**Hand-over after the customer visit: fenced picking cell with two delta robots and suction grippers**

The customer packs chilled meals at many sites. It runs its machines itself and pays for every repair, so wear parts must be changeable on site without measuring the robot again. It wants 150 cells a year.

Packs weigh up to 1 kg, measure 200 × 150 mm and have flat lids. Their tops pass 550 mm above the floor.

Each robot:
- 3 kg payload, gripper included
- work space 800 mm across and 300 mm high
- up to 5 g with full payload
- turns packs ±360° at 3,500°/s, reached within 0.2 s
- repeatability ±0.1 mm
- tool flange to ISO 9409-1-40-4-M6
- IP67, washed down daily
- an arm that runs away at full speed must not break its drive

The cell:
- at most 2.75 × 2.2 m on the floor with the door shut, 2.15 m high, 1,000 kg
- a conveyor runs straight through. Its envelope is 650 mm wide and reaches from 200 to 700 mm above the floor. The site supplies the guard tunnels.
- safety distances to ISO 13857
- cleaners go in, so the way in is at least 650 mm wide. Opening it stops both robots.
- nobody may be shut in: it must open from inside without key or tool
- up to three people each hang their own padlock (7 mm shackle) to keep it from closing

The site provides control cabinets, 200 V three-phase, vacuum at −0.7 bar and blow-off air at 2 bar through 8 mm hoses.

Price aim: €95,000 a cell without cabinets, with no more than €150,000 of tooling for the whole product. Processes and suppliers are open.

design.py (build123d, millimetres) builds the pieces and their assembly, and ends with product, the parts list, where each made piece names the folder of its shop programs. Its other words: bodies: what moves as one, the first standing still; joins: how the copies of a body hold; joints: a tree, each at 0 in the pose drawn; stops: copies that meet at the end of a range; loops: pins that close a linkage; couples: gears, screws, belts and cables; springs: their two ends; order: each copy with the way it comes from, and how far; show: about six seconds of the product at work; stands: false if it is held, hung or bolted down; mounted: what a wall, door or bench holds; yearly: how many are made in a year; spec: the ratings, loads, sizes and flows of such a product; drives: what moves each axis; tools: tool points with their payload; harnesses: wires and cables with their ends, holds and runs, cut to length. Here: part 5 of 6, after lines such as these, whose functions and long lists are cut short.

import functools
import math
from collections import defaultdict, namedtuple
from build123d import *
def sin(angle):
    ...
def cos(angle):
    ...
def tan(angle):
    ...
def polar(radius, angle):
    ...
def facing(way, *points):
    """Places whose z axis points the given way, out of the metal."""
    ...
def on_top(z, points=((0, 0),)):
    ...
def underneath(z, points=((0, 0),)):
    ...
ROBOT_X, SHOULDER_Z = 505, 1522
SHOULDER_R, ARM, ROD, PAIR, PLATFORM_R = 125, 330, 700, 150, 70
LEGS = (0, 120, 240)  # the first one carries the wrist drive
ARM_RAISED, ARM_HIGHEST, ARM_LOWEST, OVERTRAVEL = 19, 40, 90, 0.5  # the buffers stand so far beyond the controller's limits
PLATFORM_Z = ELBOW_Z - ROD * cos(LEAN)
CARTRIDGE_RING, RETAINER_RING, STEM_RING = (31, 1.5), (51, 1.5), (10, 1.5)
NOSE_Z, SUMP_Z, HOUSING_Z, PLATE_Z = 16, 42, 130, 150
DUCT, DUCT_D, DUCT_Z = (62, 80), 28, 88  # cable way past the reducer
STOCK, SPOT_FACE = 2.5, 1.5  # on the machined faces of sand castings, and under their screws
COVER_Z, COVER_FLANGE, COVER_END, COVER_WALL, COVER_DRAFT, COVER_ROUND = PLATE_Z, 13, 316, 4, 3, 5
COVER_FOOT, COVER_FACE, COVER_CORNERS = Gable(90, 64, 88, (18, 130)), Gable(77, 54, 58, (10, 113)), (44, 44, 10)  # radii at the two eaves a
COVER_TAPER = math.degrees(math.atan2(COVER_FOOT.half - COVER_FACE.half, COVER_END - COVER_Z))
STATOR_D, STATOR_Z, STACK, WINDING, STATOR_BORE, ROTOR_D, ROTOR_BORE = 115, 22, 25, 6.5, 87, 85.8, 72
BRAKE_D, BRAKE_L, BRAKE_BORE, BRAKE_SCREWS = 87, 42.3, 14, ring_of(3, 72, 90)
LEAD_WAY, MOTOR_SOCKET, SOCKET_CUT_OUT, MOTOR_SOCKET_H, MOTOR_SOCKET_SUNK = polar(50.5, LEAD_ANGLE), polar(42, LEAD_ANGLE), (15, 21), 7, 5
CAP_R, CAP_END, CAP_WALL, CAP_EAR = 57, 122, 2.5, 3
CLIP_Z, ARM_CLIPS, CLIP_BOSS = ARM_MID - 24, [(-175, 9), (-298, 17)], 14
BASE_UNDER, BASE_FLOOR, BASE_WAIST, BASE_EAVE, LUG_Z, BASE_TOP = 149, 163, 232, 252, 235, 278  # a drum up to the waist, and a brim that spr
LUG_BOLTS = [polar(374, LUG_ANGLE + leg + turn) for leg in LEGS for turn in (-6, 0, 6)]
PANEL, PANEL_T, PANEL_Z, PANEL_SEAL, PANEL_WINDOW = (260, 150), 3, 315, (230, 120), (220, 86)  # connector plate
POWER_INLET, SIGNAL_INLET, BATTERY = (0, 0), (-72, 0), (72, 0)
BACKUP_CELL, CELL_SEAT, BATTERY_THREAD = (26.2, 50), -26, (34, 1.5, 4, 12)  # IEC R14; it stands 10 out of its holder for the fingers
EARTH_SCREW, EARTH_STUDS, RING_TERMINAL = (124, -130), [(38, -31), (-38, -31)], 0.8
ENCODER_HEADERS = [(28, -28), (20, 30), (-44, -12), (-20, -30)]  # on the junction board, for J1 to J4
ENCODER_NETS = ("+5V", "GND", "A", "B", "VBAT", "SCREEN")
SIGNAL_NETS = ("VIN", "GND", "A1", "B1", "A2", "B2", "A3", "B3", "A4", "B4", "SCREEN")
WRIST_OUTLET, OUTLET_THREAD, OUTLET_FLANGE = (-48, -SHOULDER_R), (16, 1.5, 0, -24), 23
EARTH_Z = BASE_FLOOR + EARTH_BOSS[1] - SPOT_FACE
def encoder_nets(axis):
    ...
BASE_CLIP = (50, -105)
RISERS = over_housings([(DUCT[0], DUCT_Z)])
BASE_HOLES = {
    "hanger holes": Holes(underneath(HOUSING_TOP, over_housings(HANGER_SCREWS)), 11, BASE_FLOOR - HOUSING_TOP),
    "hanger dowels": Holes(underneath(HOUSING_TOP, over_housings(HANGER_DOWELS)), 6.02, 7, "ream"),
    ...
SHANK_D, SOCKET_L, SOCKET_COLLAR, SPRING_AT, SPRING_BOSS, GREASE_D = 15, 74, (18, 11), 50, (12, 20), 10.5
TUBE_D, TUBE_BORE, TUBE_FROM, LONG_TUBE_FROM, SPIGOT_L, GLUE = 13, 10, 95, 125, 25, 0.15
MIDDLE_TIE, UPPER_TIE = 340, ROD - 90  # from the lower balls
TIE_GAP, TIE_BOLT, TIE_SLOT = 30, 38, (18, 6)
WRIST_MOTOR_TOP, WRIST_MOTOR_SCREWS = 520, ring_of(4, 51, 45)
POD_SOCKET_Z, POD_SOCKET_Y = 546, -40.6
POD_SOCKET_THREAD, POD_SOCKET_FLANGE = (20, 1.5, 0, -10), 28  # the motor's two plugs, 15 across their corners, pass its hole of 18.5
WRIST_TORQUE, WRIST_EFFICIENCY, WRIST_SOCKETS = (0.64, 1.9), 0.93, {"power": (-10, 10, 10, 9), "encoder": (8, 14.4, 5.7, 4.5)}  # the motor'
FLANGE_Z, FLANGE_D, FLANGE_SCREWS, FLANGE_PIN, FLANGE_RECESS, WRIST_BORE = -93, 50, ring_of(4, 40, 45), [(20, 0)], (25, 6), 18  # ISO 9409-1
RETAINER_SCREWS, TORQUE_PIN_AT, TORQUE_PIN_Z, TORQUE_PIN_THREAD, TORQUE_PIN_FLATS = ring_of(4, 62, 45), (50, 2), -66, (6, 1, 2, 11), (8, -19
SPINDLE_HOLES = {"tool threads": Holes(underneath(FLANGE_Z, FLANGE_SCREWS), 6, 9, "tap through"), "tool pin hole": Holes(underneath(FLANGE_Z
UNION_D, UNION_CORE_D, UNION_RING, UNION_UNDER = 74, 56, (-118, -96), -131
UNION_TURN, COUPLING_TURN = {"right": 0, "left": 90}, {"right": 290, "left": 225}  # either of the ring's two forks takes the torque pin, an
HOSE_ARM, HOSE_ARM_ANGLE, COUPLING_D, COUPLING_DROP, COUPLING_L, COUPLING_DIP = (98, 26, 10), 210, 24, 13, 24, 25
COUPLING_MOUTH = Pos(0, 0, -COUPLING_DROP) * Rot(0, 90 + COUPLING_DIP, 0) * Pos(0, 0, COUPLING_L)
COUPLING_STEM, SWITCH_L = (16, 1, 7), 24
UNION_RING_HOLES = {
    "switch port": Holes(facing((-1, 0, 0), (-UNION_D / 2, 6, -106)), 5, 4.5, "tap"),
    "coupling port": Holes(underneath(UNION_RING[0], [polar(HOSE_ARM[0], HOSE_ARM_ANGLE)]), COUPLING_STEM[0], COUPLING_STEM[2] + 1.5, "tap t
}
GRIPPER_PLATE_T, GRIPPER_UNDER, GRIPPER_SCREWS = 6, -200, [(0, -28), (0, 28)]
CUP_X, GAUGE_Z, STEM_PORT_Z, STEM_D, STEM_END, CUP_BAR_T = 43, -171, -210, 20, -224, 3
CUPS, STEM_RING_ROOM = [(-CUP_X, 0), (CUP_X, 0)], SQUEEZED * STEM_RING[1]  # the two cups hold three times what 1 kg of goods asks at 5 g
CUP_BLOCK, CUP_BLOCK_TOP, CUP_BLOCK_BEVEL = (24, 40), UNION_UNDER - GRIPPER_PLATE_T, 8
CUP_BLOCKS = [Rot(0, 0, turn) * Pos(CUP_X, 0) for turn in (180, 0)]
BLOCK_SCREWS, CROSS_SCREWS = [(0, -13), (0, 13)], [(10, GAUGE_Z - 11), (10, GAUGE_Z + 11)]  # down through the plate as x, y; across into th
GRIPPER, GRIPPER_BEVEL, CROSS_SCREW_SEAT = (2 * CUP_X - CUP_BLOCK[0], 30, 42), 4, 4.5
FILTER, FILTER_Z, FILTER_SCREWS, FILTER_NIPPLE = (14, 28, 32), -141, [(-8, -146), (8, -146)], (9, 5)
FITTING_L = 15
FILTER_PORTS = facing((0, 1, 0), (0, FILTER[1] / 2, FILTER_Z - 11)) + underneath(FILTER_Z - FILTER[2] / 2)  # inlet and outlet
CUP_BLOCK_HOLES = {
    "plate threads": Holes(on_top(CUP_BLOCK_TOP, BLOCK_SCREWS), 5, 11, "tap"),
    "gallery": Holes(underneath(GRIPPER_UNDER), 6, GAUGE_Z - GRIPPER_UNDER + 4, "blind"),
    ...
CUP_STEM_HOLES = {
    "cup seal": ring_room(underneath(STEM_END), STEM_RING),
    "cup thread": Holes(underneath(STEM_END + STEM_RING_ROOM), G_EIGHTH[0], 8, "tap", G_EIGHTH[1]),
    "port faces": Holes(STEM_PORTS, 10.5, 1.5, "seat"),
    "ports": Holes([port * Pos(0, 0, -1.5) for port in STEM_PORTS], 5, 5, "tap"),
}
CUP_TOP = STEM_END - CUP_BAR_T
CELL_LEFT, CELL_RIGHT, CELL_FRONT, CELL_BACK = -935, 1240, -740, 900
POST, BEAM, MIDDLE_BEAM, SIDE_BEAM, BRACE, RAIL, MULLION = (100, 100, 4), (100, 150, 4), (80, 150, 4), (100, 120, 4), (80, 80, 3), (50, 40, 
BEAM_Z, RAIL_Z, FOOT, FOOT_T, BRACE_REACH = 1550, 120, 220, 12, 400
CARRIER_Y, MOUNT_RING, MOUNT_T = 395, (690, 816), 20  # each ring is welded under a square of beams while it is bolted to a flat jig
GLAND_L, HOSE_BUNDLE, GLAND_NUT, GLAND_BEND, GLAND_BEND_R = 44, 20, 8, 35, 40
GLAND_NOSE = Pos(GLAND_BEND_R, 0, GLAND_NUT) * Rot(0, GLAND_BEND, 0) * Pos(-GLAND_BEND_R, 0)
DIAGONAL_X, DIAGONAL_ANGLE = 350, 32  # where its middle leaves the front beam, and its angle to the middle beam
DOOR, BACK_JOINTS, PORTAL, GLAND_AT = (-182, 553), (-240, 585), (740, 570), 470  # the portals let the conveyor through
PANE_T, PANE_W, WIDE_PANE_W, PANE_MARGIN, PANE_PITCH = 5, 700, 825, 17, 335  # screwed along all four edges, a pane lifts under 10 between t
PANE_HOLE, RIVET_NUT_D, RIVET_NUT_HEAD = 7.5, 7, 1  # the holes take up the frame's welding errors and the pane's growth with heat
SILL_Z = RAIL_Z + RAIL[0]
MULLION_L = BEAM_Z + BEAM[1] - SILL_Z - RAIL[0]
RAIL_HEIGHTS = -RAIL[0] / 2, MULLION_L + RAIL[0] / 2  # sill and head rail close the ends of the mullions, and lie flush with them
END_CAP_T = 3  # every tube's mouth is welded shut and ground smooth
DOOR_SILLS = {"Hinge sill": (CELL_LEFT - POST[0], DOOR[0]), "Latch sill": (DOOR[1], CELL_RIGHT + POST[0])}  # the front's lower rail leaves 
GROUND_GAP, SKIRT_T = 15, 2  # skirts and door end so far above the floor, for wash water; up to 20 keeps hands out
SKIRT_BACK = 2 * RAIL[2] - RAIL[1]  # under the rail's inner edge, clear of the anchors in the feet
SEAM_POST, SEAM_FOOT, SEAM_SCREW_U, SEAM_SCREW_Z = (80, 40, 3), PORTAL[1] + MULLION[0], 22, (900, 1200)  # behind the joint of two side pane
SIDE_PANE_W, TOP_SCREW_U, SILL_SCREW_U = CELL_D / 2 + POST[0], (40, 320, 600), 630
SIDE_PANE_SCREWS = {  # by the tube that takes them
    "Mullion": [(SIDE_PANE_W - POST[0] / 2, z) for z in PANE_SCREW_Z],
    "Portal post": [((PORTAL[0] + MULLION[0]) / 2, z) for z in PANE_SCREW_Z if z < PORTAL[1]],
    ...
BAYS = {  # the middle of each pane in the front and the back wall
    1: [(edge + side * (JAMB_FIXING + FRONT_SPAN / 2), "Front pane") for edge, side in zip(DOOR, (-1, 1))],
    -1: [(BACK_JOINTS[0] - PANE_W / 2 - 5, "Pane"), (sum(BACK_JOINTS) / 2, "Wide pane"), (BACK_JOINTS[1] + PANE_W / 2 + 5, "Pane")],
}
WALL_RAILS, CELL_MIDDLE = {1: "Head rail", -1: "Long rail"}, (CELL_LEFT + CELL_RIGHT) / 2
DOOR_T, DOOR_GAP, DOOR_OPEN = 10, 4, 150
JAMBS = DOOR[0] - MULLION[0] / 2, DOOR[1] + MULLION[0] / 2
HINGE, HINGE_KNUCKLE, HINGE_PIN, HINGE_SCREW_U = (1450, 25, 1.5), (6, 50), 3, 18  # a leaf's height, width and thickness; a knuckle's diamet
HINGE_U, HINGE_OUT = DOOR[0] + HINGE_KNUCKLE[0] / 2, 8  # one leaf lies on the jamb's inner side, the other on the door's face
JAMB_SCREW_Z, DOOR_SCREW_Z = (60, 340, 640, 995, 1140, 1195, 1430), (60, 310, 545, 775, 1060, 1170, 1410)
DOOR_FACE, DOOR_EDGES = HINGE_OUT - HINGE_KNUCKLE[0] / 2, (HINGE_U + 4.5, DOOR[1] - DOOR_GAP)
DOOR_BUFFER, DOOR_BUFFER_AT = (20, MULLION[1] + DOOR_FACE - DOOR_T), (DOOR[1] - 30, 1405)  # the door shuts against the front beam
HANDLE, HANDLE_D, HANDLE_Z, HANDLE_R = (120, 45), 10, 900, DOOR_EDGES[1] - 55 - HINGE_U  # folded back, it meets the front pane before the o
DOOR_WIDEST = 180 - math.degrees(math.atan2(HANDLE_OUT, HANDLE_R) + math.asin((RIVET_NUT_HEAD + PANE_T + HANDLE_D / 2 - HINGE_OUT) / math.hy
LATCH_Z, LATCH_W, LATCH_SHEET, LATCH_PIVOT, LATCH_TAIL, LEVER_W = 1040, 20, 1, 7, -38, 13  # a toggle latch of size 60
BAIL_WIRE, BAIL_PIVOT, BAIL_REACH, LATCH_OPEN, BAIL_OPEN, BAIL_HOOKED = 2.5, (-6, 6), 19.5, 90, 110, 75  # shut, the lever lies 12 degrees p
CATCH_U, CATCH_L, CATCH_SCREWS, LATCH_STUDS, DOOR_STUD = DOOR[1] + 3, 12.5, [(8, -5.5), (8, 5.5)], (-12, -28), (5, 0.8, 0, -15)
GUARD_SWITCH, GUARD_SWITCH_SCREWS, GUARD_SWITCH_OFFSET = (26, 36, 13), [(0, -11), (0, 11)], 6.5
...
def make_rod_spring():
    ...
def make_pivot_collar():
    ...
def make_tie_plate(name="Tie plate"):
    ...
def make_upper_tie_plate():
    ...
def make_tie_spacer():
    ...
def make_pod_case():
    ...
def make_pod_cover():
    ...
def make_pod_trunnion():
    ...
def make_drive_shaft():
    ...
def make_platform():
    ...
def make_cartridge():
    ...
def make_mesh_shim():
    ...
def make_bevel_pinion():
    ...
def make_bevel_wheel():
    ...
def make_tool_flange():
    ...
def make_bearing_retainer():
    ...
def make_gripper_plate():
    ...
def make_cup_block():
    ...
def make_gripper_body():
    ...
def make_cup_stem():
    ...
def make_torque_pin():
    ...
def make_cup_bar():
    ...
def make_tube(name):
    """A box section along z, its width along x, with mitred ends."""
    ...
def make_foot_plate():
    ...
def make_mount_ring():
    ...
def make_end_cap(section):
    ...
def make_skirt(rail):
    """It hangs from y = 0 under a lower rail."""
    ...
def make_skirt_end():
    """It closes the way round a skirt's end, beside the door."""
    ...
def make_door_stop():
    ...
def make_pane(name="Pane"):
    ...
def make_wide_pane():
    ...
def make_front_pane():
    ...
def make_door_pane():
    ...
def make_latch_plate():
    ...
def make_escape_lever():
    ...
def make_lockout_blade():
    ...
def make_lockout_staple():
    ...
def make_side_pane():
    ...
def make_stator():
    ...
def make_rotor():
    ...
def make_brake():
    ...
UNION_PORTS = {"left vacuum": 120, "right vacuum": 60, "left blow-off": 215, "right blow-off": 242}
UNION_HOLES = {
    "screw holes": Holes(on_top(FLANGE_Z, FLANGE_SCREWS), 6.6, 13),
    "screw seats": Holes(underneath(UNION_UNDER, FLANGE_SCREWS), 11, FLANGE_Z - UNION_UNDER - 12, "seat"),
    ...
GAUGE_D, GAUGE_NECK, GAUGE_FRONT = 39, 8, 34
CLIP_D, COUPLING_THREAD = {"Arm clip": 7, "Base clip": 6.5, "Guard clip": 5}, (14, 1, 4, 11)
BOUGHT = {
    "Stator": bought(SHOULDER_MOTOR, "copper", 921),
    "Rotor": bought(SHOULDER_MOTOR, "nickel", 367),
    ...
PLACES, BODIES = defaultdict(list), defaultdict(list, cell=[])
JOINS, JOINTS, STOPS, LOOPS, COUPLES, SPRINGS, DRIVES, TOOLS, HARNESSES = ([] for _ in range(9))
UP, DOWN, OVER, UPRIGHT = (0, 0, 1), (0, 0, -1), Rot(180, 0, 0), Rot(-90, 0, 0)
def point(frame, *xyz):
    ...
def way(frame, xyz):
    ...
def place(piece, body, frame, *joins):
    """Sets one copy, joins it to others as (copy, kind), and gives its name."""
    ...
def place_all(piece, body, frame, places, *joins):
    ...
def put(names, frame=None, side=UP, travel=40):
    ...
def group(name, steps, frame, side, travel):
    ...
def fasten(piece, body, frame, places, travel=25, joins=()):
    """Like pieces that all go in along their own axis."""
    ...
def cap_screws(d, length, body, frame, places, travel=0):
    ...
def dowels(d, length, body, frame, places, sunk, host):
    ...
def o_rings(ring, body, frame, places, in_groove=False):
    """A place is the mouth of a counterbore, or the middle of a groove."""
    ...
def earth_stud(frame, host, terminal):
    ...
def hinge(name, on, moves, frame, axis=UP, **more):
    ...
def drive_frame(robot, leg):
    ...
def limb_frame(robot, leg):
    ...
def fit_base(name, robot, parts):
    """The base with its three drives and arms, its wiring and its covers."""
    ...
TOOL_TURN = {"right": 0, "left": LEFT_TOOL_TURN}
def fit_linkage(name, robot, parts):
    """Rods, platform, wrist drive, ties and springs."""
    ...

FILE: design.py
def fit_gripper(name, robot, parts):
    platform, tool, at = f"{name} platform", f"{name} tool", robot * Pos(0, 0, PLATFORM_Z)
    turn = at * Rot(0, 0, TOOL_TURN[name])
    gauge = turn * Pos(0, -GRIPPER[1] / 2, GAUGE_Z) * Rot(90, 0, 0)
    hinge(f"{name} gauge", tool, f"{name} gauge", gauge * Pos(0, 0, GAUGE_FRONT), DOWN, range=[-270, 0], holds_by="load")  # the vacuum at the right cup moves it
    ring, blocks = at * Rot(0, 0, UNION_TURN[name]), [turn * block for block in CUP_BLOCKS]
    swivel = Pos((ring * Pos(*polar(HOSE_ARM[0], HOSE_ARM_ANGLE), UNION_RING[0])).position) * Rot(0, 0, COUPLING_TURN[name])
    parts["union"] = place("Union coupling", platform, swivel), swivel * COUPLING_MOUTH
    cluster = [put(place("Gripper body", tool, turn))]
    for block in blocks:
        cluster += [o_rings(STEM_RING, tool, block, [CUP_BLOCK_HOLES["body seal"].places[0] * OVER * Pos(0, 0, STEM_RING_ROOM)]),
                    put(place("Cup block", tool, block), block, ACROSS, 20), cap_screws(4, 30, tool, block, CUP_BLOCK_HOLES["screw holes"].places)]
    cluster += [put(place("Gripper plate", tool, turn * Pos(0, 0, CUP_BLOCK_TOP)), at, UP, 20), *[cap_screws(5, 16, tool, block, on_top(UNION_UNDER, BLOCK_SCREWS)) for block in blocks]]
    stems = [turn * Pos(*cup) * Rot(0, 0, angle) for cup, angle in zip(CUPS, (-90, 0))]  # set in sealing compound, with one port outward and one to the front
    steps = [
        put(place("Torque pin", platform, at * Pos(*TORQUE_PIN_AT, TORQUE_PIN_Z)), at, DOWN, 20),
        dowels(6, 16, tool, turn, SPINDLE_HOLES["tool pin hole"].places, 9, parts["flange"]),
        put([place("Union ring", platform, ring), place("Union rotor", tool, turn)], at, DOWN, 30),
        put(parts["union"][0], at, DOWN, 12),
        cap_screws(6, 20, tool, turn, underneath(FLANGE_Z - 12, FLANGE_SCREWS)),
        *group(f"{name} gripper", cluster, at, DOWN, 20),
        cap_screws(5, 16, tool, turn, underneath(CUP_BLOCK_TOP, GRIPPER_SCREWS)),
        put([place(f"Gauge {part}", tool, gauge) for part in ("stem", "case", "dial")] + [place("Gauge pointer", f"{name} gauge", gauge)], gauge, UP, 20),
        o_rings(STEM_RING, tool, turn, underneath(GRIPPER_UNDER, CUPS)),
        put([place("Cup stem", tool, stem) for stem in stems], at, DOWN, 20),
        o_rings(STEM_RING, tool, turn, underneath(STEM_END, CUPS)),
        put(place("Cup bar", tool, turn * Pos(0, 0, CUP_TOP)), at, DOWN, 10),
        *[put([place(piece, tool, turn * Pos(*cup, CUP_TOP)) for piece in ("Cup fitting", "Cup bellows", "Cup lip")], at, DOWN, 20) for cup in CUPS],
    ]
    port = ring * UNION_RING_HOLES["switch port"].places[0]
    parts["switch"] = place("Vacuum switch" if name == "left" else "Port plug", platform, port), port
    steps += [put(*parts["switch"], UP, 10)]

    def fitting(frame):
        steps.append(put(place("Fitting M5", tool, frame), frame, UP, 10))
        return steps[-1]["put"][0], frame * Pos(0, 0, FITTING_L)

    outlets = {line: fitting(turn * spot) for line, spot in zip(UNION_PORTS, UNION_HOLES["ports"].places)}
    parts["lines"] = {}
    for cup, side, block, stem in zip(("left", "right"), (-1, 1), blocks, stems):
        seat = turn * Pos(side * (CUP_X + (CUP_BLOCK[0] + FILTER[0]) / 2), 0)
        case = place("Vacuum filter", tool, seat)
        steps += [put(case, block, ACROSS, 20), cap_screws(4, 20, tool, block, [spot * Pos(0, 0, FILTER[0]) for spot in CUP_BLOCK_HOLES["filter threads"].places])]
        inlet, outlet = ((case, seat * spot * Pos(0, 0, FILTER_NIPPLE[1])) for spot in FILTER_PORTS)
        vacuum, blow = (fitting(stem * spot) for spot in CUP_STEM_HOLES["ports"].places[::side])
        parts["lines"] |= {f"{cup} vacuum": (outlets[f"{cup} vacuum"], inlet), f"{cup} cup": (outlet, vacuum), f"{cup} blow-off": (outlets[f"{cup} blow-off"], blow)}
    return steps


def fit_robot(name, robot):
    parts = {}
    steps = group(f"{name} base", fit_base(name, robot, parts), robot, DOWN, 400)
    steps += [cap_screws(12, 60, "cell", robot, underneath(LUG_Z + 2, LUG_BOLTS))]
    return steps + fit_linkage(name, robot, parts) + fit_gripper(name, robot, parts) + fit_wiring(name, robot, parts)


def lying(start, along, across):
    """Place of a tube that runs from start; across is the way of its width."""
    return Plane(origin=start, x_dir=across, z_dir=along).location


def rivet_nuts(body, face, spots, tube):
    """face lies on the tube's wall, with x along the guard and y up."""
    return place_all("Rivet nut", body, face, on_top(0, spots), (tube, "crimp"))


def screw_on(piece, body, face, seat, fixings):
    """fixings are the spots on the face, by the tube that takes them."""
    return [put([nut for tube, spots in fixings.items() for nut in rivet_nuts(body, face, spots, tube)], face, UP, 25),
            put(place(piece, body, face * Pos(0, 0, RIVET_NUT_HEAD) * seat), face, UP, 60),
            fasten("Pane screw", body, face, on_top(RIVET_NUT_HEAD + PANE_T, sum(fixings.values(), [])))]


def glaze(pane, body, face, *tubes):
    return screw_on(pane, body, face, Pos(0, 0), dict(zip(tubes, pane_screws(pane))))

def fit_escape(leaf, latch_at):
    """The toggle latch on its slide, and on the door's inner face the escape lever and the lockout hasp."""
    slide, lever, blade = "latch slide", "escape lever", "lockout blade"
    lever_at, blade_at = (leaf * Pos(*spot, -DOOR_T) * Rot(0, 180, 0) for spot in DOOR_FIXINGS["pivots"])
    resting, studs, back = lever_at * Rot(0, 0, ESCAPE_REST), [(x, 0) for x in LATCH_STUDS], -LATCH_PLATE[2] - LATCH_SPACER_L
    plates = [place("Latch plate", slide, latch_at * Pos(LATCH_MIDDLE, 0, z - LATCH_PLATE[2])) for z in (0, back)]
    front, rear = place_all("Latch spacer", slide, latch_at, on_top(back, studs))
    handle, hasp = place("Escape lever", lever, resting), place("Lockout blade", blade, blade_at * Rot(0, 0, LOCKOUT_SWING))
    staple, lift = place("Lockout staple", "door", blade_at * Pos(0, STAPLE_Y)), ESCAPE_LIFTED - ESCAPE_REST
    hinge(lever, "door", lever, lever_at * Pos(0, 0, ANGLE_T / 2), range=[0, lift], holds_by="hand")
    hinge(blade, "door", blade, blade_at * Pos(0, 0, ANGLE_T / 2), DOWN, range=[0, LOCKOUT_SWING], holds_by="hand")
    JOINTS.append({"name": slide, "type": "slide", "on": "door", "moves": slide, "at": point(latch_at, LATCH_MIDDLE, 0, -LATCH_PLATE[2] - DOOR_T / 2), "axis": way(latch_at, ACROSS)})
    LOOPS.append({"between": [lever, slide], "type": "slot", "at": point(latch_at, LATCH_STUDS[1], 0, back + PIVOT_SPACER_L - ANGLE_T / 2), "axis": way(leaf, UP), "along": way(resting, ALONG)})
    STOPS.extend({"joint": joint, "at": at, "between": pair} for joint, end, pair in ((lever, lift, [handle, rear]), (blade, LOCKOUT_SWING, [hasp, staple])) for at in (0, end))
    return [
        put(plates[0], leaf, UP, 20),
        put([place("Latch base", slide, latch_at), place("Latch lever", "latch lever", latch_at), place("Latch bail", "latch bail", latch_at)], leaf, UP, 30),
        put([front, rear], leaf, DOWN, 25),
        fasten("Pane screw", "door", leaf, on_top(0, DOOR_FIXINGS["pivots"] + DOOR_FIXINGS["staple"])),
        fasten("Pivot spacer", "door", leaf, underneath(-DOOR_T, DOOR_FIXINGS["pivots"])),
        put(handle, leaf, DOWN, 20),
        put(hasp, leaf, DOWN, 20),
        put(plates[1], leaf, DOWN, 20),
        fasten("Cap nut", slide, latch_at, underneath(back - LATCH_PLATE[2], studs)),
        fasten("Pivot washer", "door", leaf, underneath(-DOOR_T - PIVOT_SPACER_L, DOOR_FIXINGS["pivots"])),
        fasten("Cap nut", "door", leaf, underneath(-DOOR_T - PIVOT_SPACER_L - PIVOT_WASHER[2], DOOR_FIXINGS["pivots"])),
        put(staple, leaf, DOWN, 20),
        fasten("Cap nut", "door", leaf, underneath(-DOOR_T - ANGLE_T, DOOR_FIXINGS["staple"])),
    ]


def fit_door(face, beam):
    """A thick pane on a continuous hinge, with a handle, a toggle latch that frees from inside, a lockout hasp and a coded switch."""
    axis, lever, bail = face * Pos(HINGE_U, 0, HINGE_OUT) * UPRIGHT, "latch lever", "latch bail"
    swung = axis * Rot(0, 0, -DOOR_OPEN)
    leaf, catch_at = swung * axis.inverse() * face * Pos(0, 0, DOOR_FACE), Pos(CATCH_U, LATCH_Z)
    latch_at, folded = leaf * Pos(LATCH_U, LATCH_Z, LATCH_PLATE[2]), round(DOOR_OPEN - DOOR_WIDEST, 3)
    handle, buffer = place("Door handle", "door", leaf * Pos(HINGE_U + HANDLE_R, HANDLE_Z)), place("Door buffer", "door", leaf * Pos(*DOOR_BUFFER_AT, -DOOR_T) * OVER)

    def sensor(piece, body, at, length):
        return [put(place(piece, body, at), at, UP, 20), cap_screws(4, length, body, at, on_top(GUARD_SWITCH[2] - 3, GUARD_SWITCH_SCREWS))]

    switch, clip = sensor("Guard switch", "cell", face * Pos(GUARD_U, GUARD_Z) * Rot(0, 0, 90), 16), place("Guard clip", "cell", face * Pos(GUARD_CLIP_U, GUARD_Z))
    wire_guard(face * Pos(GUARD_U, GUARD_Z, GUARD_SWITCH[2] / 2) * Rot(0, 0, 90), switch[0]["put"][0], clip)
    hinge("door", "cell", "door", axis * Pos(0, 0, MULLION_L / 2 + HINGE_KNUCKLE[1]), range=[folded, DOOR_OPEN], holds_by="hand", after={lever: LATCH_OPEN, bail: BAIL_OPEN})
    escape = fit_escape(leaf, latch_at)
    hinge(lever, "latch slide", lever, latch_at * Pos(0, 0, LATCH_PIVOT), (0, 1, 0), range=[0, LATCH_OPEN], holds_by="hand", after={bail: BAIL_OPEN})
    hinge(bail, lever, bail, latch_at * Pos(BAIL_PIVOT[0], 0, BAIL_PIVOT[1]), (0, -1, 0), range=[0, BAIL_OPEN], holds_by="hand")
    STOPS.extend([{"joint": "door", "at": folded, "between": [handle, "Front pane-1"]}, {"joint": "door", "at": DOOR_OPEN, "between": [buffer, beam]}])
    return [
        put(place("Beam pad", "cell", face * Pos(sum(DOOR) / 2, BEAM_Z - SILL_Z, -MULLION[1]), (beam, "glue")), face, (0, -1, 0), 30),
        put(place("Catch", "cell", face * catch_at), face, UP, 20),
        cap_screws(3, 6, "cell", face * catch_at, on_top(LATCH_SHEET, CATCH_SCREWS)),
        *switch,
        put(clip, face, UP, 20),
        *group("door leaf", [
            put(place("Door pane", "door", leaf * Pos(0, 0, -DOOR_T))),
            put([place("Hinge pin leaf", "cell", axis), place("Hinge door leaf", "door", swung)], leaf, UP, 20),
            fasten("Button screw M5x16", "door", leaf, on_top(HINGE[2], DOOR_FIXINGS["hinge"])),
            fasten("Cap nut", "door", leaf, underneath(-DOOR_T, DOOR_FIXINGS["hinge"])),
            *escape,
            put(handle, leaf, UP, 20),
            fasten("Button screw M5x16", "door", leaf, underneath(-DOOR_T, DOOR_FIXINGS["handle"])),
            put(buffer, leaf, DOWN, 20),
            fasten("Cap nut", "door", leaf, on_top(0, DOOR_FIXINGS["buffer"])),
            *sensor("Guard actuator", "door", leaf * Pos(GUARD_U, ACTUATOR_Z) * Rot(0, 0, -90), 20),
        ], face, UP, 60),
        fasten("Button screw M5x12", "cell", axis, facing(ACROSS, *[(HINGE[2] - HINGE_KNUCKLE[0] / 2, HINGE_SCREW_U, z) for z in JAMB_SCREW_Z])),
    ]


def fit_frame():
    """The welded stainless frame (TIG). The last seam of each closed tube is left open until it has cooled."""
    half, top, middle = POST[0] / 2, BEAM_Z + BEAM[1], BEAM_Z + BEAM[1] / 2
    walls_x, walls_y, world, steps = {1: CELL_LEFT, -1: CELL_RIGHT}, {1: CELL_FRONT, -1: CELL_BACK}, Pos(0, 0, 0), []

    def weld(piece, frame, side, *others):
        """A tube with free ends gets its caps; frame is then the outside of the first."""
        name = place(piece, "cell", frame * Pos(0, 0, END_CAP_T * (piece in END_CAPS)), *[(other, "weld") for other in others])
        steps.append(put(name, world if others else None, side, 200))
        if piece in END_CAPS:
            for z, out in ((0, DOWN), (END_CAP_T + TUBES[piece].length, UP)):
                weld(END_CAPS[piece], frame * Pos(0, 0, z), way(frame, out), name)
        return name

    beams = {1: weld("Long beam", lying((CELL_LEFT - POST[0], CELL_FRONT - half, middle), (1, 0, 0), (0, 1, 0)), UP)}
    spine = weld("Middle beam", lying((0, CELL_FRONT, middle), (0, 1, 0), (1, 0, 0)), UP, beams[1])
    beams[-1] = weld("Long beam", lying((CELL_LEFT - POST[0], CELL_BACK + half, middle), (1, 0, 0), (0, 1, 0)), UP, spine)
    for s in (1, -1):
        weld("Diagonal beam", lying((s * DIAGONAL_X, CELL_FRONT, middle), (-s * sin(DIAGONAL_ANGLE), cos(DIAGONAL_ANGLE), 0), (-s * cos(DIAGONAL_ANGLE), -sin(DIAGONAL_ANGLE), 0)), UP, beams[1], spine)
    sides = {i: weld("Side beam", lying((x - i * half, CELL_FRONT - POST[0], top + SIDE_BEAM[1] / 2), (0, 1, 0), (1, 0, 0)), UP, *beams.values()) for i, x in walls_x.items()}
    carriers = [weld("Carrier beam", lying((CELL_LEFT - POST[0], y, top + SIDE_BEAM[1] + half), (1, 0, 0), (0, 1, 0)), UP, *sides.values()) for y in (-CARRIER_Y, CARRIER_Y)]
    for x in (ROBOT_X, -ROBOT_X):
        crossing = [weld("Cross beam", lying((x + u, half - CARRIER_Y, top + SIDE_BEAM[1] + half), (0, 1, 0), (1, 0, 0)), UP, *carriers) for u in (-CARRIER_Y, CARRIER_Y)]
        weld("Mount ring", Pos(x, 0, SHOULDER_Z + BASE_TOP), DOWN, *carriers, *crossing)
    posts = {}
    for i, x in walls_x.items():
        for j, y in walls_y.items():
            posts[i, j] = weld("Post", Pos(x - i * half, y - j * half, FOOT_T), DOWN, beams[j])
            weld("Foot plate", Pos(x - i * half, y - j * half), (-i, 0, 0), posts[i, j])
            weld("Knee brace", lying((x, y - j * half, BEAM_Z - BRACE_REACH), (i, 0, 1), (i, 0, -1)), (0, -j, 0), posts[i, j], beams[j])
            weld("Side brace", lying((x - i * half, y, BEAM_Z - BRACE_REACH), (0, j, 1), (0, j, -1)), (-i, 0, 0), posts[i, j], sides[i])
    square = MULLION[0]
    guards = earth_stud(facing((0, -1, 0), (CELL_RIGHT + half, CELL_BACK, SILL_Z + half))[0], posts[-1, -1], 0)  # for the site's bonding lead

    def upright(piece, face, u, foot, *others):
        return weld(piece, face * Pos(u, foot, -square / 2) * UPRIGHT, way(face, UP), *others)

    def rail(piece, face, u, z, *others):
        return weld(piece, face * Pos(u - TUBES[piece].length / 2 - END_CAP_T, z, -square / 2) * UPRIGHT * Rot(0, 90, 0), way(face, UP), *others)

    def lower_rail(piece, face, u, *others):
        """A rail near the floor, with the skirt under it."""
        name = rail(piece, face, u, RAIL_HEIGHTS[0], *others)
        weld(SKIRTS[piece], face * Pos(u, -RAIL[0], SKIRT_BACK), way(face, UP), name)
        return name

    for j, y in walls_y.items():
        face = Pos(0, y - j * (POST[0] + square), SILL_Z) * Rot(0, 0, 90 - 90 * j) * UPRIGHT.inverse()
        if j == 1:
            sills = [lower_rail(piece, face, sum(ends) / 2, posts[i, j]) for i, (piece, ends) in zip(walls_x, DOOR_SILLS.items())]
        else:
            sills = [lower_rail(WALL_RAILS[j], face, j * CELL_MIDDLE, posts[1, j], posts[-1, j])] * len(BAYS[j])
        jambs = [upright(piece, face, u, 0, sill, beams[j]) for piece, u, sill in zip(("Hinge jamb", "Latch jamb"), JAMBS, sills) if j == 1]
        mullions = [[jambs[k] if jambs and side == (1, -1)[k] else upright("Mullion", face, j * x + side * PANES[pane].span / 2, 0, sills[k], beams[j]) for side in (-1, 1)]
                    for k, (x, pane) in enumerate(BAYS[j])]
        head = rail(WALL_RAILS[j], face, j * CELL_MIDDLE, RAIL_HEIGHTS[1], beams[j], *sum(mullions, []))
        for (x, pane), pair, sill in zip(BAYS[j], mullions, sills):
            guards += glaze(pane, "cell", face * Pos(j * x, 0), *pair, sill, head)
        if jambs:
            for sill, edge, side in zip(sills, DOOR, (-1, 1)):
                weld("Skirt end", face * Pos(edge + side * (END_CAP_T + SKIRT_T / 2), -RAIL[0], SKIRT_BACK + SKIRT_T), way(face, UP), sill)
            weld("Door stop", face * Pos(DOOR[1], 5, DOOR_FACE - DOOR_T - 2), way(face, UP), jambs[1])
            guards += fit_door(face, beams[j])
    for i, x in walls_x.items():
        face = Pos(x - i * (POST[0] + square), (CELL_FRONT + CELL_BACK) / 2, SILL_Z) * Rot(0, 0, -90 * i) * UPRIGHT.inverse()
        sill = lower_rail("Side rail", face, 0, posts[i, 1], posts[i, -1])
        corners = {side: upright("Mullion", face, side * (SIDE_PANE_W - half), 0, sill, posts[i, i * side]) for side in (1, -1)}
        jambs = {side: upright("Portal post", face, side * (PORTAL[0] + square) / 2, 0, sill) for side in (1, -1)}
        bar = rail("Portal bar", face, 0, PORTAL[1] + square / 2, *jambs.values())
        seam = upright("Seam post", face, 0, SEAM_FOOT, bar)
        head = rail("Top rail", face, 0, RAIL_HEIGHTS[1], seam, *corners.values())
        for side, seat in ((1, Pos(0, 0)), (-1, Pos(0, 0, PANE_T) * Rot(0, 180, 0))):
            tubes = {"Mullion": corners[side], "Portal post": jambs[side], "Portal bar": bar, "Seam post": seam, "Side rail": sill, "Top rail": head}
            guards += screw_on("Side pane", "cell", face, seat, {tubes[piece]: [(side * u, z) for u, z in spots] for piece, spots in SIDE_PANE_SCREWS.items()})
    return steps, guards


# ================================================================ Wiring and air lines. The controller stands in a cabinet of its own: the cables end at the lid's two inlets.
# Rail      Source                              Current            Loads, and the cable that reaches them
# 200 V 3~  four servo amplifiers, M40 inlet    5.5 A (15 A peak)  J1 to J3 stators: inlet tail, power loom and motor leads, joined by 20 A Mega-Fit plugs
#                                               1.6 A (5 A peak)   J4 motor: inlet tail, power loom, wrist cable and pod leads, by 9 A Mini-Fit and 8 A M16 plugs
# 24 V      three brake outputs, M40 inlet      0.9 A each         J1 to J3 brakes, which close without current: inlet tail, power loom, brake leads
# 5 V       encoder supply, M23 inlet           0.3 A, fused 0.75  junction board, and from it four encoders, each with an RS-485 pair to its amplifier
# 3.6 V     lithium cell in the lid             under 0.1 mA       the encoders' turn counters, through a fuse, a diode and 100 ohms on the junction board
# 24 V      the line's input module             20 mA              the left gripper's vacuum switch, by its own lead among the hoses
# 24 V      the cabinet's safety relay          50 mA              the door's coded switch, by its own lead; its two outputs feed the guard inputs of both controllers
# Earth     the cabinet's bar, M40 inlet                           all four motors; a stud of its own on the connector plate; from a second one, a strap to the base
# Screens   the base, by a board post                              the drain wire of every signal cable, on the last pin of its plugs
# Air       the line's valve terminal           -0.7 and 2 bar     vacuum and blow-off for each cup: four hoses, rotary union, gripper hoses; a filter in each vacuum line
# The cabinet holds the mains breaker, and each amplifier limits its own current. Its stop button, or the door if it opens, makes a stop of category 1 (IEC 60204-1): the amplifiers
# brake the arms from full speed in about 25 degrees, and a safety timer then drops the 200 V contactor and the 24 V of the brakes. If the mains fail, their relays short
# the windings while the brakes close. The stops need none of this: they take an arm at full speed with its motor still driving.
# Shutting the door starts nothing: the cell is reset at the cabinet, outside, from where all of it is seen through the panes.
PHASES = {"U": "red", "V": "white", "W": "black", "PE": "green-yellow"}
SHOULDER_WIRE, WRIST_WIRE, SHOULDER_PLUG, WRIST_POWER_PLUG = "AWG16 PTFE", "AWG20 PTFE", "Mega-Fit 2x3", "Mini-Fit 2x2"
EARTH_WIRE = "1.5 mm2 flex green-yellow"
BRAKE_LEADS = {"BK+": "orange", "BK-": "blue"}
CORE_COLOURS = ("red", "black", "white", "brown", "pink", "grey", "green", "yellow", "blue", "violet")
SHOULDER_AMPS, WRIST_AMPS, BRAKE_AMPS = 5.5, 1.6, 0.9
HOSE_COLOUR, HOSE_D, HOSE_TIES = {"right": "blue", "left": "green"}, 8, {"right": (520, 380, 265, 150), "left": (450, 380, 265, 150)}
ACROSS, ALONG = (1, 0, 0), (0, 1, 0)
GRIPPER_HOSES = {  # free length, and the way round the gripper
    **{f"{cup} vacuum": (88, [(side * 38, 59, -129), (side * 57, 56, -142), (side * 62, 36, -151)]) for cup, side in (("left", -1), ("right", 1))},
    **{f"{cup} cup": (86, [(side * 67, 0, -175), (side * 85, 0, -183), (side * 92, 0, -198), (side * 82, 0, -210)]) for cup, side in (("left", -1), ("right", 1))},
    "left blow-off": (128, [(-58, -42, -136), (-60, -52, -170), (-48, -48, -202)]),
    "right blow-off": (178, [(-34, -61, -138), (-30, -64, -175), (0, -62, -203), (35, -50, -212)]),
}


def wire_end(on, by, frame, at, out, row=ACROSS, **more):
    return {"on": on, "by": by, "at": point(frame, *at), "out": way(frame, out), "row": way(frame, row), **more}


def hose_end(on, mouth):
    return wire_end(on, "fitting", mouth, (0, 0, 0), UP)


def hold(kind, copy, frame, at, along):
    return {kind: copy, "at": point(frame, *at), "along": way(frame, along)}


def led(frame, *points):
    return [point(frame, *xyz) for xyz in points]


def tied(*via):
    return {"via": list(via), "cover": "ties"}


def braided(*via):
    return {"via": list(via), "cover": "braid"}


def harness(name, after, ends, runs, **more):
    HARNESSES.append({"name": name, "after": after, "ends": ends, "runs": runs, **more})


def phase_wires(axis, start, finish, size, amps, first=1):
    return [[net + str(axis) * (net != "PE"), f"{start}.{first + k}", f"{finish}.{k + 1}", f"{size} {colour}", amps * (net != "PE")] for k, (net, colour) in enumerate(PHASES.items())]


def brake_wires(axis, start, finish, size, first=1):
    return [[f"{net}{axis}", f"{start}.{first + k}", f"{finish}.{k + 5}", f"{size} {colour}", BRAKE_AMPS] for k, (net, colour) in enumerate(BRAKE_LEADS.items())]


def core_colours(nets):
    """The last net is the screen's drain wire, in a sleeve."""
    return [*CORE_COLOURS[:len(nets) - 1], "clear"]


def data_cable(nets, start, finish, d):
    return {"kind": f"{len(nets)}x0.14 screened cable, twisted pairs and drain wire", "d": d, "from": start, "to": finish,
            "cores": [[net, str(pin), str(pin), colour, 0.3 if pin < 3 else 0.03] for pin, (net, colour) in enumerate(zip(nets, core_colours(nets)), 1)]}


def wire_motor(name, k, at, parts):
    """The leads lie round the brake, long enough to be soldered to the socket before the cap goes on."""
    under, gap = CAP_END - MOTOR_SOCKET_SUNK, BRAKE_D / 2 + 5
    harness(f"{name} J{k} motor leads", parts["brake"], {
        "stator": wire_end(parts["stator"], "lead", at, (*LEAD_WAY, STATOR_Z + STACK + WINDING), UP, ALONG, pitch=2),
        "socket": wire_end(parts["socket"], "solder", at, (MOTOR_SOCKET[0] + 5, 3, under), DOWN, ALONG, pitch=2.6),
    }, [["stator", 110, *led(at, (*LEAD_WAY, 70), (*polar(gap, 20), 81), (*polar(gap, 40), 93), (*polar(gap, 20), 105)), "socket"]],
        wires=phase_wires(k, "stator", "socket", "AWG18 PTFE", SHOULDER_AMPS))
    harness(f"{name} J{k} brake leads", parts["brake"], {
        "coil": wire_end(parts["brake"], "lead", at * Rot(0, 0, -70), (BRAKE_D / 2, 0, 100), (0.6, 0.8, 0), UP),
        "socket": wire_end(parts["socket"], "solder", at, (MOTOR_SOCKET[0] + 3, -7, under), (0, -0.6, -0.8), pitch=2.6),
    }, [["coil", 85, *led(at, (*polar(gap, -55), 96), (*polar(gap, -42), 82), (*polar(gap, -28), 98), (*polar(gap, -20), 109)), "socket"]],
        wires=brake_wires(k, "coil", "socket", "AWG24 PTFE"))


def wire_base(name, robot, parts):
    """The inlets are soldered on the bench. Their tails are plugged to the looms above the lid's window, so that plate and lid come right off."""
    inlet_z, outlet_z, clip_z, laid = PANEL_Z + PANEL_T - 10, BASE_UNDER + SPOT_FACE - OUTLET_THREAD[3], BASE_FLOOR + CLIP_D["Base clip"] / 2 + 4, f"@{name} drive {len(LEGS)}"
    screw, *studs = parts["earths"]
    rings = [wire_end(stud, "ring M5", robot, (*spot, PANEL_Z - 1), (math.copysign(1, spot[0]), 0, 0), DOWN) for stud, spot in zip(studs, EARTH_STUDS)]
    contacts = {str(pin + 1): point(robot, 4 * (pin % 6) - 10, 4 * (pin // 6) - 6, inlet_z) for pin in range(23)}
    ends = {"inlet": wire_end(parts["power"], "solder", robot, (*POWER_INLET, inlet_z), DOWN, pins=contacts), "earth": rings[0]}
    runs = [["inlet", 48, "fork"], ["fork", 190, *led(robot, (25, -25, 235), (80, -42, 260), (88, -34, 295)), "earth"]]
    wires = phase_wires(4, "inlet", "tail4", WRIST_WIRE, WRIST_AMPS, 19) + [["PE", "inlet.23", "earth.1", EARTH_WIRE]]

    def plug_pair(k, plug, side):
        """Adds a tail with its plug, and gives the end that mates with it."""
        pair = {"by": plug, "at": point(side, 15, -140, 250), "row": way(side, ACROSS), "keyed": "numbered sleeve"}
        ends[f"tail{k}"] = {**pair, "out": way(side, ALONG), "mates": f"{name} J{k} power loom.tail"}
        runs.append(tied("fork", 155, *led(side, (3, -35, 232), (12, -90, 245)), f"tail{k}"))
        return {**pair, "out": way(side, (0, -1, 0)), "mates": f"{name} inlet tails.tail{k}"}

    for k, leg in enumerate(LEGS, 1):
        side, drive = robot * Rot(0, 0, leg), drive_frame(robot, leg)
        aside = side * Rot(0, 0, 15)  # clear of the shock absorber
        motor = drive * Pos(0, 0, PLATE_Z)
        wire_motor(name, k, motor, parts[leg])
        wires += phase_wires(k, "inlet", f"tail{k}", SHOULDER_WIRE, SHOULDER_AMPS, 6 * k - 5) + brake_wires(k, "inlet", f"tail{k}", SHOULDER_WIRE, 6 * k - 1)
        harness(f"{name} J{k} power loom", laid, {
            "tail": plug_pair(k, SHOULDER_PLUG, aside),
            "motor": wire_end(parts[leg]["socket"], SHOULDER_PLUG, motor, (*MOTOR_SOCKET, CAP_END + MOTOR_SOCKET_H), UP, ALONG),
        }, [braided("tail", 270, *led(aside, (5, -200, 255), (-20, -185, 225)), *led(side, (0, -142, 195), (12, -108, 176)), "clip", 438, *led(side, (88, -97, 186)),
                    *led(drive, (57, 150, DUCT_Z), (57, 100, 100), (63, 74, 140), (57, 60, 230), (50, 42, 298)), "motor")],
            holds={"clip": hold("by", parts["clips"][k - 1], side, (*BASE_CLIP, clip_z), ACROSS)},
            wires=phase_wires(k, "tail", "motor", SHOULDER_WIRE, SHOULDER_AMPS) + brake_wires(k, "tail", "motor", SHOULDER_WIRE, 5))
        header, riser = Vector(*ENCODER_HEADERS[k - 1], 235), Vector(*RISERS[k - 1], 235)
        harness(f"{name} J{k} encoder", laid, {"junction": {"board": parts["board"], "ref": f"J{k + 2}", "keyed": "numbered sleeve"}, "encoder": {"board": parts[leg]["board"], "ref": "J1"}},
                [["junction", 475, point(robot, *(header + riser) / 2), *led(drive, (68, 150, DUCT_Z - 4), (67, 104, 98), (60, 86, 140), (30, 86, 205), (2, 72, 270)), "encoder"]],
                cables=[data_cable([net if net == pin else f"{net}>{pin}" for net, pin in zip(encoder_nets(k), ENCODER_NETS)], "junction", "encoder", 4.7)])
    side = robot * Rot(0, 0, -60)
    harness(f"{name} J4 power loom", laid, {
        "tail": plug_pair(4, WRIST_POWER_PLUG, side),
        "outlet": wire_end(parts["outlet"], "solder", robot, (WRIST_OUTLET[0], WRIST_OUTLET[1] - 3, outlet_z), UP, pitch=2.2),
    }, [tied("tail", 240, *led(side, (35, -190, 252), (80, -175, 247), (88, -120, 224)), "outlet")], wires=phase_wires(4, "tail", "outlet", WRIST_WIRE, WRIST_AMPS))
    harness(f"{name} inlet tails", parts["bench"], ends, runs, holds={"fork": {"at": point(robot, *POWER_INLET, 262), "along": DOWN}}, wires=wires)
    harness(f"{name} earth strap", laid, {
        "base": wire_end(screw, "ring M5", robot, (*EARTH_SCREW, EARTH_Z), ACROSS, UP),
        "plate": rings[1],
    }, [["base", 450, *led(robot, (175, -122, 185), (165, -80, 235), (60, -70, 275), (-60, -65, 272), (-92, -38, 288)), "plate"]], wires=[["PE", "base.1", "plate.1", EARTH_WIRE]])
    harness(f"{name} J4 encoder", laid, {
        "junction": {"board": parts["board"], "ref": "J6", "keyed": "numbered sleeve"},
        "outlet": wire_end(parts["outlet"], "solder", robot, (WRIST_OUTLET[0], WRIST_OUTLET[1] + 3, outlet_z), UP, pitch=1.8),
    }, [["junction", 155, *led(robot, (-35, -76, 226)), "outlet"]], cables=[data_cable(encoder_nets(4), "junction", "outlet", 4.7)])
    harness(f"{name} signals", parts["bench"], {"junction": {"board": parts["board"], "ref": "J1"}, "inlet": wire_end(parts["signal"], "solder", robot, (*SIGNAL_INLET, inlet_z), DOWN, pitch=2)},
            [["junction", 320, *led(robot, (-20, 60, 222), (-50, 118, 238), (-95, 85, 255), (-82, 32, 262)), "inlet"]], cables=[data_cable(SIGNAL_NETS, "junction", "inlet", 5.6)])
    harness(f"{name} battery", parts["bench"], {"junction": {"board": parts["board"], "ref": "J2"}, "cell": wire_end(parts["battery"], "solder", robot, (*BATTERY, PANEL_Z + PANEL_T + CELL_SEAT - 3), DOWN, pitch=6)},
            [{"via": ["junction", 300, *led(robot, (70, 15, 205), (160, 10, 220), (150, -15, 250), (90, -5, 250)), "cell"], "cover": "twisted"}],
            wires=[["CELL", "junction.1", "cell.1", "AWG26 red", 0.01], ["GND", "junction.2", "cell.2", "AWG26 black", 0.01]])


def wire_wrist(name, robot, parts):
    """One hybrid cable loops under the shoulder, follows the upper arm, and arches over the elbow. The pod's leads are soldered to their socket on the bench,
    and go through its hole plugs first. They are plugged to the motor while the cover is held 140 up, and then lie in a turn."""
    limb, arm, ring_z = limb_frame(robot, 0), drive_frame(robot, 0) * Rot(0, 0, -ARM_RAISED), CLIP_Z - CLIP_D["Arm clip"] / 2 - 4
    signals = list(zip(encoder_nets(4), (*CORE_COLOURS[3:8], "clear")))
    leads = {"power": (-1, 559, WRIST_POWER_PLUG, phase_wires(4, "socket", "motor", WRIST_WIRE, WRIST_AMPS)),
             "encoder": (1, 545, "JST PA 6", [[net, f"socket.{pin + 4}", f"motor.{pin}", f"AWG26 {colour}", 0.1] for pin, (net, colour) in enumerate(signals, 1)])}
    for what, (side, z, plug, wires) in leads.items():
        turn = [(side * 19 * cos(angle), 2 + 23 * sin(angle), z) for angle in range(0, 241, 60)]
        harness(f"{name} pod {what} leads", parts["inlet"], {
            "socket": wire_end(parts["inlet"], "solder", limb, (3 * side, POD_SOCKET_Y - POD_SOCKET_THREAD[3], POD_SOCKET_Z), ALONG, UP, pitch=2),
            "motor": wire_end(parts["motor"], plug, limb, (WRIST_SOCKETS[what][0], 0, WRIST_MOTOR_TOP), UP),
        }, [{"via": ["socket", 182, *led(limb, *turn), "motor"], "cover": "twisted" if what == "encoder" else "sleeve"}], wires=wires)
    upper, lower = robot * BASE_HOLES["outlet thread"].places[0], limb * Plane((0, POD_SOCKET_Y, POD_SOCKET_Z), (sin(12), 0, cos(12)), (0, -1, 0)).location
    straight, angled = place("Outlet plug", "cell", upper), place("Wrist plug", f"{name} pod", lower)
    cores = [[net + "4" * (net != "PE"), f"{colour} 0.34 mm2", WRIST_AMPS * (net != "PE")] for net, colour in PHASES.items()] + [[net, colour, 0.1] for net, colour in signals]
    harness(f"{name} wrist cable", angled, {
        "base": wire_end(parts["outlet"], "M16 10", upper, (0, 0, 26), UP, drawn=straight),
        "pod": wire_end(parts["inlet"], "M16 10", lower, (22, 0, 18), UP, ALONG, drawn=angled, exit=way(lower, ACROSS)),
    }, [["base", 325, *led(robot, (WRIST_OUTLET[0], -175, 10)), "clip1", 125, "clip2", 298, *led(limb, (-8, -48, 745), (26, -75, 660)), "pod"]],
        holds={f"clip{k}": hold("by", clip, arm, (*spot, ring_z), (-1, 0, 0)) for k, (clip, spot) in enumerate(zip(parts["arm clips"], ARM_CLIPS), 1)},
        cables=[{"kind": "white 10x0.14 hybrid robot cable, the signal cores screened apart, with drain wire", "d": CLIP_D["Arm clip"], "from": "base", "to": "pod", "cores": [[net, str(pin), str(pin), colour, amps] for pin, (net, colour, amps) in enumerate(cores, 1)]}])
    return [put(straight, upper, UP, 12), put(angled, lower, UP, 12)]

def lay_hoses(name, robot, parts):
    """Four hoses come down through a diagonal beam, hang in a bight, and are tied along one rod; below the platform they dip and rise into the rotary union. Thin hoses go on from it to the cups."""
    limb, platform, beside = limb_frame(robot, 0), robot * Pos(0, 0, PLATFORM_Z), -(PAIR + TUBE_D + HOSE_BUNDLE) / 2
    beam = PLACES["Diagonal beam"][name == "left"]
    under, over = sorted((beam * spot for spot in TUBE_HOLES["Diagonal beam"]["gland threads"].places), key=lambda spot: spot.position.Z)
    start, outlet = Pos(under.position), Pos(under.position) * OVER
    fixings = {"over": (place("Hose gland", "cell", over), over), "under": (place("Elbow gland" if name == "right" else "Hose gland", "cell", outlet), outlet)}
    ends = {"supply": {"by": "open", "at": point(Pos(over.position), 0, -130, 90), "out": ALONG}, "union": hose_end(*parts["union"])}
    holds = {title: hold("by", gland, Pos(frame.position), (0, 0, way(frame, UP)[2] * GLAND_L / 2), DOWN) for title, (gland, frame) in fixings.items()}
    holds |= {f"tie{k}": hold("tie", parts["tube", 0, -1], limb, (beside, 0, z), DOWN) for k, z in enumerate(HOSE_TIES[name], 1)}
    runs = [["supply", 178, "over", 232 if name == "right" else 195, "under"]]
    past_pivot = led(limb, (beside - 7, 0, MIDDLE_TIE))
    runs += [[f"tie{k}", high - low + 2, *past_pivot * (low < MIDDLE_TIE < high), f"tie{k + 1}"] for k, (high, low) in enumerate(zip(HOSE_TIES[name], HOSE_TIES[name][1:]), 1)]
    cables = [{"kind": f"{HOSE_COLOUR[name]} PU hose 8x5", "d": HOSE_D, "from": "supply", "to": "union"}] * len(UNION_PORTS)
    if name == "right":
        holds["under"] = hold("by", fixings["under"][0], outlet * GLAND_NOSE, (0, 0, 20), UP)
        holds["elbow"] = hold("tie", parts["top socket", 0, -1], limb, (beside - 1, 0, ROD - SOCKET_L + 9), DOWN)
        runs += [["under", 800, *led(start, (62, -8, -115), (85, -22, -185), (125, -40, -208), (170, -52, -150), (220, -69, -64), (258, -84, 25), (283, -92, 82), (308, -86, 72)), "elbow", 118, "tie1"],
                 ["tie4", 345, *led(platform, (-78, -128, 40), (-62, -150, -60), (-58, -150, -125), (-66, -108, -152)), "union"]]
    else:  # spare hose lies in one turn on the front motor cover, and the switch's spare lead in three above the platform
        cover = drive_frame(robot, 0) * Rot(0, 0, 33)
        hank = limb * Pos(PAIR / 2 + 45, 0, TUBE_FROM + 8)
        lead_turns = [[(-36 * cos(angle), 4 * turn + angle / 90 - 6, -36 * sin(angle)) for angle in range(45, 360, 45)] for turn in range(3)]
        for title, z, side in (("rising", 174, 1), ("falling", 268, -1)):
            seat = cover * Plane(((z - COVER_Z) * tan(COVER_TAPER) - COVER_FOOT.half, 0, z), (0, side, 0), (-cos(COVER_TAPER), 0, sin(COVER_TAPER))).location
            fixings[title] = place("Hose clip", "cell", seat, (parts[0]["cover"], "glue")), seat
            holds[title] = hold("by", *fixings[title], (0, 0, HOSE_BUNDLE / 2 + 3), ACROSS)
        holds |= {f"hank{k}": hold("tie", parts["tube", 0, 1], hank, (-37, 4 * k - 6, 0), DOWN) for k in range(4)}
        holds |= {f"bar{k}": hold("tie", parts["upper tie"], limb, (x, -(TIE_GAP + HOSE_BUNDLE) / 2 - 7, UPPER_TIE), (-1, 0, 0)) for k, x in enumerate((24, -24), 1)}  # under the wrist cable's arch
        ends["switch"] = wire_end(parts["switch"][0], "M5 3", parts["switch"][1], (0, 0, SWITCH_L), UP, fitted_in_place=True)
        runs += [tied("under", 365, *led(start, (-45, 45, -65)), *led(cover, (-120, -42, 240)), "rising", 152, *led(cover, (-95, 48, 221)), "falling"),
                 ["falling", 610, *led(start, (-150, 105, -180), (-214, 61, -218), (-269, 20, -180), (-292, -30, -90), (-325, -68, -25)), "bar1", 49, "bar2", 222, *led(limb, (beside + 5, -30, 585), (beside - 8, -10, 520)), "tie1"],
                 ["tie4", 400, *led(platform, (-85, -128, 30), (-66, -140, -70), (-42, -150, -145), (-5, -135, -162)), "union"],
                 ["tie4", 260, *led(limb, (-60, -30, 95), (20, -36, 110), (65, -22, 140)), "hank0"],
                 *[[f"hank{k}", 228, *led(hank, *turn), f"hank{k + 1}"] for k, turn in enumerate(lead_turns)],
                 ["hank3", 265, *led(limb, (105, -10, 30), (70, -65, -45)), "switch"]]
        cables += [{"kind": "yellow 3x0.14 robot cable", "d": 3, "from": "supply", "to": "switch",
                    "cores": [["+24V", "1", "1", "brown", 0.02], ["PICKED", "2", "2", "black", 0.01], ["0V", "3", "3", "blue", 0.02]]}]
    harness(f"{name} air lines", list(fixings.values())[-1][0], ends, runs, holds=holds, cables=cables)
    for line, (source, sink) in parts["lines"].items():
        length, points = GRIPPER_HOSES[line]
        harness(f"{name} gripper, {line}", sink[0], {"from": hose_end(*source), "to": hose_end(*sink)}, [["from", length, *led(platform * Rot(0, 0, TOOL_TURN[name]), *points), "to"]],
                cables=[{"kind": f"{HOSE_COLOUR[name]} PU hose 4x2.5", "d": 4, "from": "from", "to": "to"}])
    return [put(fixing, frame, UP, 20) for fixing, frame in fixings.values()]


def wire_guard(rail, switch, clip):
    """The switch's lead goes along the head rail, and up toward the cable tray over the cell."""
    cores = (("+24V", "brown", 0.05), ("GUARD1", "black", 0.01), ("0V", "blue", 0.05), ("GUARD2", "white", 0.01))
    harness("guard switch lead", clip, {
        "switch": wire_end(switch, "lead", rail, (0, GUARD_SWITCH[1] / 2, 0), ALONG),
        "cabinet": {"by": "open", "at": point(rail, 200, GUARD_U - GUARD_CLIP_U + 55, 0), "out": DOWN},
    }, [["switch", 57, "clip", 232, *led(rail, (20, GUARD_U - GUARD_CLIP_U + 42, 0)), "cabinet"]], holds={"clip": hold("by", clip, rail, (0, GUARD_U - GUARD_CLIP_U, 0), ALONG)},
        cables=[{"kind": "grey 4x0.25 cable", "d": CLIP_D["Guard clip"], "from": "switch", "to": "cabinet",
                 "cores": [[net, str(pin), str(pin), colour, amps] for pin, (net, colour, amps) in enumerate(cores, 1)]}])


def fit_wiring(name, robot, parts):
    wire_base(name, robot, parts)
    return wire_wrist(name, robot, parts) + lay_hoses(name, robot, parts)


ROBOTS = {"right": Pos(ROBOT_X, 0, SHOULDER_Z), "left": Pos(-ROBOT_X, 0, SHOULDER_Z)}
FRAME_STEPS, GUARD_STEPS = fit_frame()
ORDER = FRAME_STEPS + [step for name, robot in ROBOTS.items() for step in fit_robot(name, robot)] + GUARD_STEPS


def reach(name, x, y, drop, turn):
    """Axis values that put a robot's platform at x, y, and so far below where it is drawn."""
    values = {f"{name} J4": turn}
    for k, leg in enumerate(LEGS, 1):
        across, out, down = x * cos(leg) + y * sin(leg), x * sin(leg) - y * cos(leg) + PLATFORM_R - SHOULDER_R, drop - PLATFORM_Z
        span = math.hypot(out, down)
        fold = math.acos((ARM**2 + span**2 + across**2 - ROD**2) / (2 * ARM * span))
        values[f"{name} J{k}"] = round(math.degrees(math.atan2(down, out) - fold) + ARM_RAISED, 1)
    return values


def both(x, y, drop, turn, seconds):
    """The two robots work the same cycle from opposite sides."""
    return {"move": {axis: value for name, side in zip(ROBOTS, (1, -1)) for axis, value in reach(name, side * x, side * y, drop, side * turn).items()}, "seconds": seconds}


def vacuum_way(name, side):
    """From a cup, through its stem, to the fitting of its vacuum hose."""
    tool = ROBOTS[name] * Pos(0, 0, PLATFORM_Z) * Rot(0, 0, TOOL_TURN[name])
    return {"of": "air", "bar": 0.7, "in": point(tool, side * CUP_X, 0, CUP_TOP - 11), "out": point(tool, side * (CUP_X + STEM_D / 2 + 10), 0, STEM_PORT_Z), "bore": 2}


def copies(name, piece):
    return [spot * piece for spot in PLACES[name]]


if __name__ == "__main__":
    assembly = Compound(children=[
        *copies("Base", make_base()),  # Base
        *copies("Lid", make_lid()),  # Lid
        *copies("Lid gasket", make_lid_gasket()),  # Lid gasket
        *copies("Connector gasket", make_connector_gasket()),  # Connector gasket
        *copies("Connector plate", make_connector_plate()),  # Connector plate
        *copies("Junction board", make_junction_board()),  # Junction board
        *copies("Drive housing", make_drive_housing()),  # Drive housing
        *copies("Gear plate", make_gear_plate()),  # Gear plate
        *copies("Motor cover", make_motor_cover()),  # Motor cover
        *copies("Cover gasket", make_cover_gasket()),  # Cover gasket
        *copies("Drain cover", make_drain_cover()),  # Drain cover
        *copies("Stop block", make_stop_block()),  # Stop block
        *copies("Motor housing", make_motor_housing()),  # Motor housing
        *copies("End shield", make_end_shield()),  # End shield
        *copies("Motor shaft", make_motor_shaft()),  # Motor shaft
        *copies("Rotor hub", make_rotor_hub()),  # Rotor hub
        *copies("Magnet holder", make_magnet_holder()),  # Magnet holder
        *copies("Brake cap", make_brake_cap()),  # Brake cap
        *copies("Encoder board", make_encoder_board()),  # Encoder board
        *copies("Upper arm", make_upper_arm()),  # Upper arm
        *copies("Pressure ring", make_pressure_ring()),  # Pressure ring
        *copies("Hub cap", make_hub_cap()),  # Hub cap
        *copies("Hub gasket", make_hub_gasket()),  # Hub gasket
        *copies("Elbow cap", make_elbow_cap()),  # Elbow cap
        *copies("Ball stud", make_ball_stud()),  # Ball stud
        *copies("Socket", make_socket()),  # Socket
        *copies("Liner", make_liner()),  # Liner
        *copies("Socket lid", make_socket_lid()),  # Socket lid
        *copies("Rod end", make_rod_end()),  # Rod end
        *copies("Long rod end", make_long_rod_end()),  # Long rod end
        *copies("Spring pin", make_spring_pin()),  # Spring pin
        *copies("Rod spring", make_rod_spring()),  # Rod spring
        *copies("Pivot collar", make_pivot_collar()),  # Pivot collar
        *copies("Tie plate", make_tie_plate()),  # Tie plate
        *copies("Upper tie plate", make_upper_tie_plate()),  # Upper tie plate
        *copies("Tie spacer", make_tie_spacer()),  # Tie spacer
        *copies("Pod case", make_pod_case()),  # Pod case
        *copies("Pod cover", make_pod_cover()),  # Pod cover
        *copies("Pod trunnion", make_pod_trunnion()),  # Pod trunnion
        *copies("Drive shaft", make_drive_shaft()),  # Drive shaft
        *copies("Platform", make_platform()),  # Platform
        *copies("Cartridge", make_cartridge()),  # Cartridge
        *copies("Mesh shim", make_mesh_shim()),  # Mesh shim
        *copies("Bevel pinion", make_bevel_pinion()),  # Bevel pinion
        *copies("Bevel wheel", make_bevel_wheel()),  # Bevel wheel
        *copies("Tool flange", make_tool_flange()),  # Tool flange
        *copies("Bearing retainer", make_bearing_retainer()),  # Bearing retainer
        *copies("Torque pin", make_torque_pin()),  # Torque pin
        *copies("Gripper plate", make_gripper_plate()),  # Gripper plate
        *copies("Cup block", make_cup_block()),  # Cup block
        *copies("Gripper body", make_gripper_body()),  # Gripper body
        *copies("Cup stem", make_cup_stem()),  # Cup stem
        *copies("Cup bar", make_cup_bar()),  # Cup bar
        *copies("Post", make_tube("Post")),  # Post
        *copies("Long beam", make_tube("Long beam")),  # Long beam
        *copies("Middle beam", make_tube("Middle beam")),  # Middle beam
        *copies("Diagonal beam", make_tube("Diagonal beam")),  # Diagonal beam
        *copies("Side beam", make_tube("Side beam")),  # Side beam
        *copies("Carrier beam", make_tube("Carrier beam")),  # Carrier beam
        *copies("Cross beam", make_tube("Cross beam")),  # Cross beam
        *copies("Knee brace", make_tube("Knee brace")),  # Knee brace
        *copies("Side brace", make_tube("Side brace")),  # Side brace
        *copies("Long rail", make_tube("Long rail")),  # Long rail
        *copies("Side rail", make_tube("Side rail")),  # Side rail
        *copies("Mullion", make_tube("Mullion")),  # Mullion
        *copies("Portal post", make_tube("Portal post")),  # Portal post
        *copies("Portal bar", make_tube("Portal bar")),  # Portal bar
        *copies("Seam post", make_tube("Seam post")),  # Seam post
        *copies("Top rail", make_tube("Top rail")),  # Top rail
        *copies("Hinge sill", make_tube("Hinge sill")),  # Hinge sill
        *copies("Latch sill", make_tube("Latch sill")),  # Latch sill
        *copies("Back skirt", make_skirt("Long rail")),  # Back skirt
        *copies("Side skirt", make_skirt("Side rail")),  # Side skirt
        *copies("Hinge skirt", make_skirt("Hinge sill")),  # Hinge skirt
        *copies("Latch skirt", make_skirt("Latch sill")),  # Latch skirt
        *copies("Skirt end", make_skirt_end()),  # Skirt end
        *copies("Door stop", make_door_stop()),  # Door stop
        *copies("Hinge jamb", make_tube("Hinge jamb")),  # Hinge jamb
        *copies("Latch jamb", make_tube("Latch jamb")),  # Latch jamb
        *copies("Head rail", make_tube("Head rail")),  # Head rail
        *copies("Long beam cap", make_end_cap(BEAM)),  # Long beam cap
        *copies("Side beam cap", make_end_cap(SIDE_BEAM)),  # Side beam cap
        *copies("Carrier beam cap", make_end_cap(POST)),  # Carrier beam cap
        *copies("Portal bar cap", make_end_cap(MULLION)),  # Portal bar cap
        *copies("Rail cap", make_end_cap(RAIL)),  # Rail cap
        *copies("Foot plate", make_foot_plate()),  # Foot plate
        *copies("Mount ring", make_mount_ring()),  # Mount ring
        *copies("Pane", make_pane()),  # Pane
        *copies("Wide pane", make_wide_pane()),  # Wide pane
        *copies("Side pane", make_side_pane()),  # Side pane
        *copies("Front pane", make_front_pane()),  # Front pane
        *copies("Door pane", make_door_pane()),  # Door pane
        *copies("Latch plate", make_latch_plate()),  # Latch plate
        *copies("Escape lever", make_escape_lever()),  # Escape lever
        *copies("Lockout blade", make_lockout_blade()),  # Lockout blade
        *copies("Lockout staple", make_lockout_staple()),  # Lockout staple
        *copies("Stator", make_stator()),  # Stator
        *copies("Rotor", make_rotor()),  # Rotor
        *copies("Brake", make_brake()),  # Brake
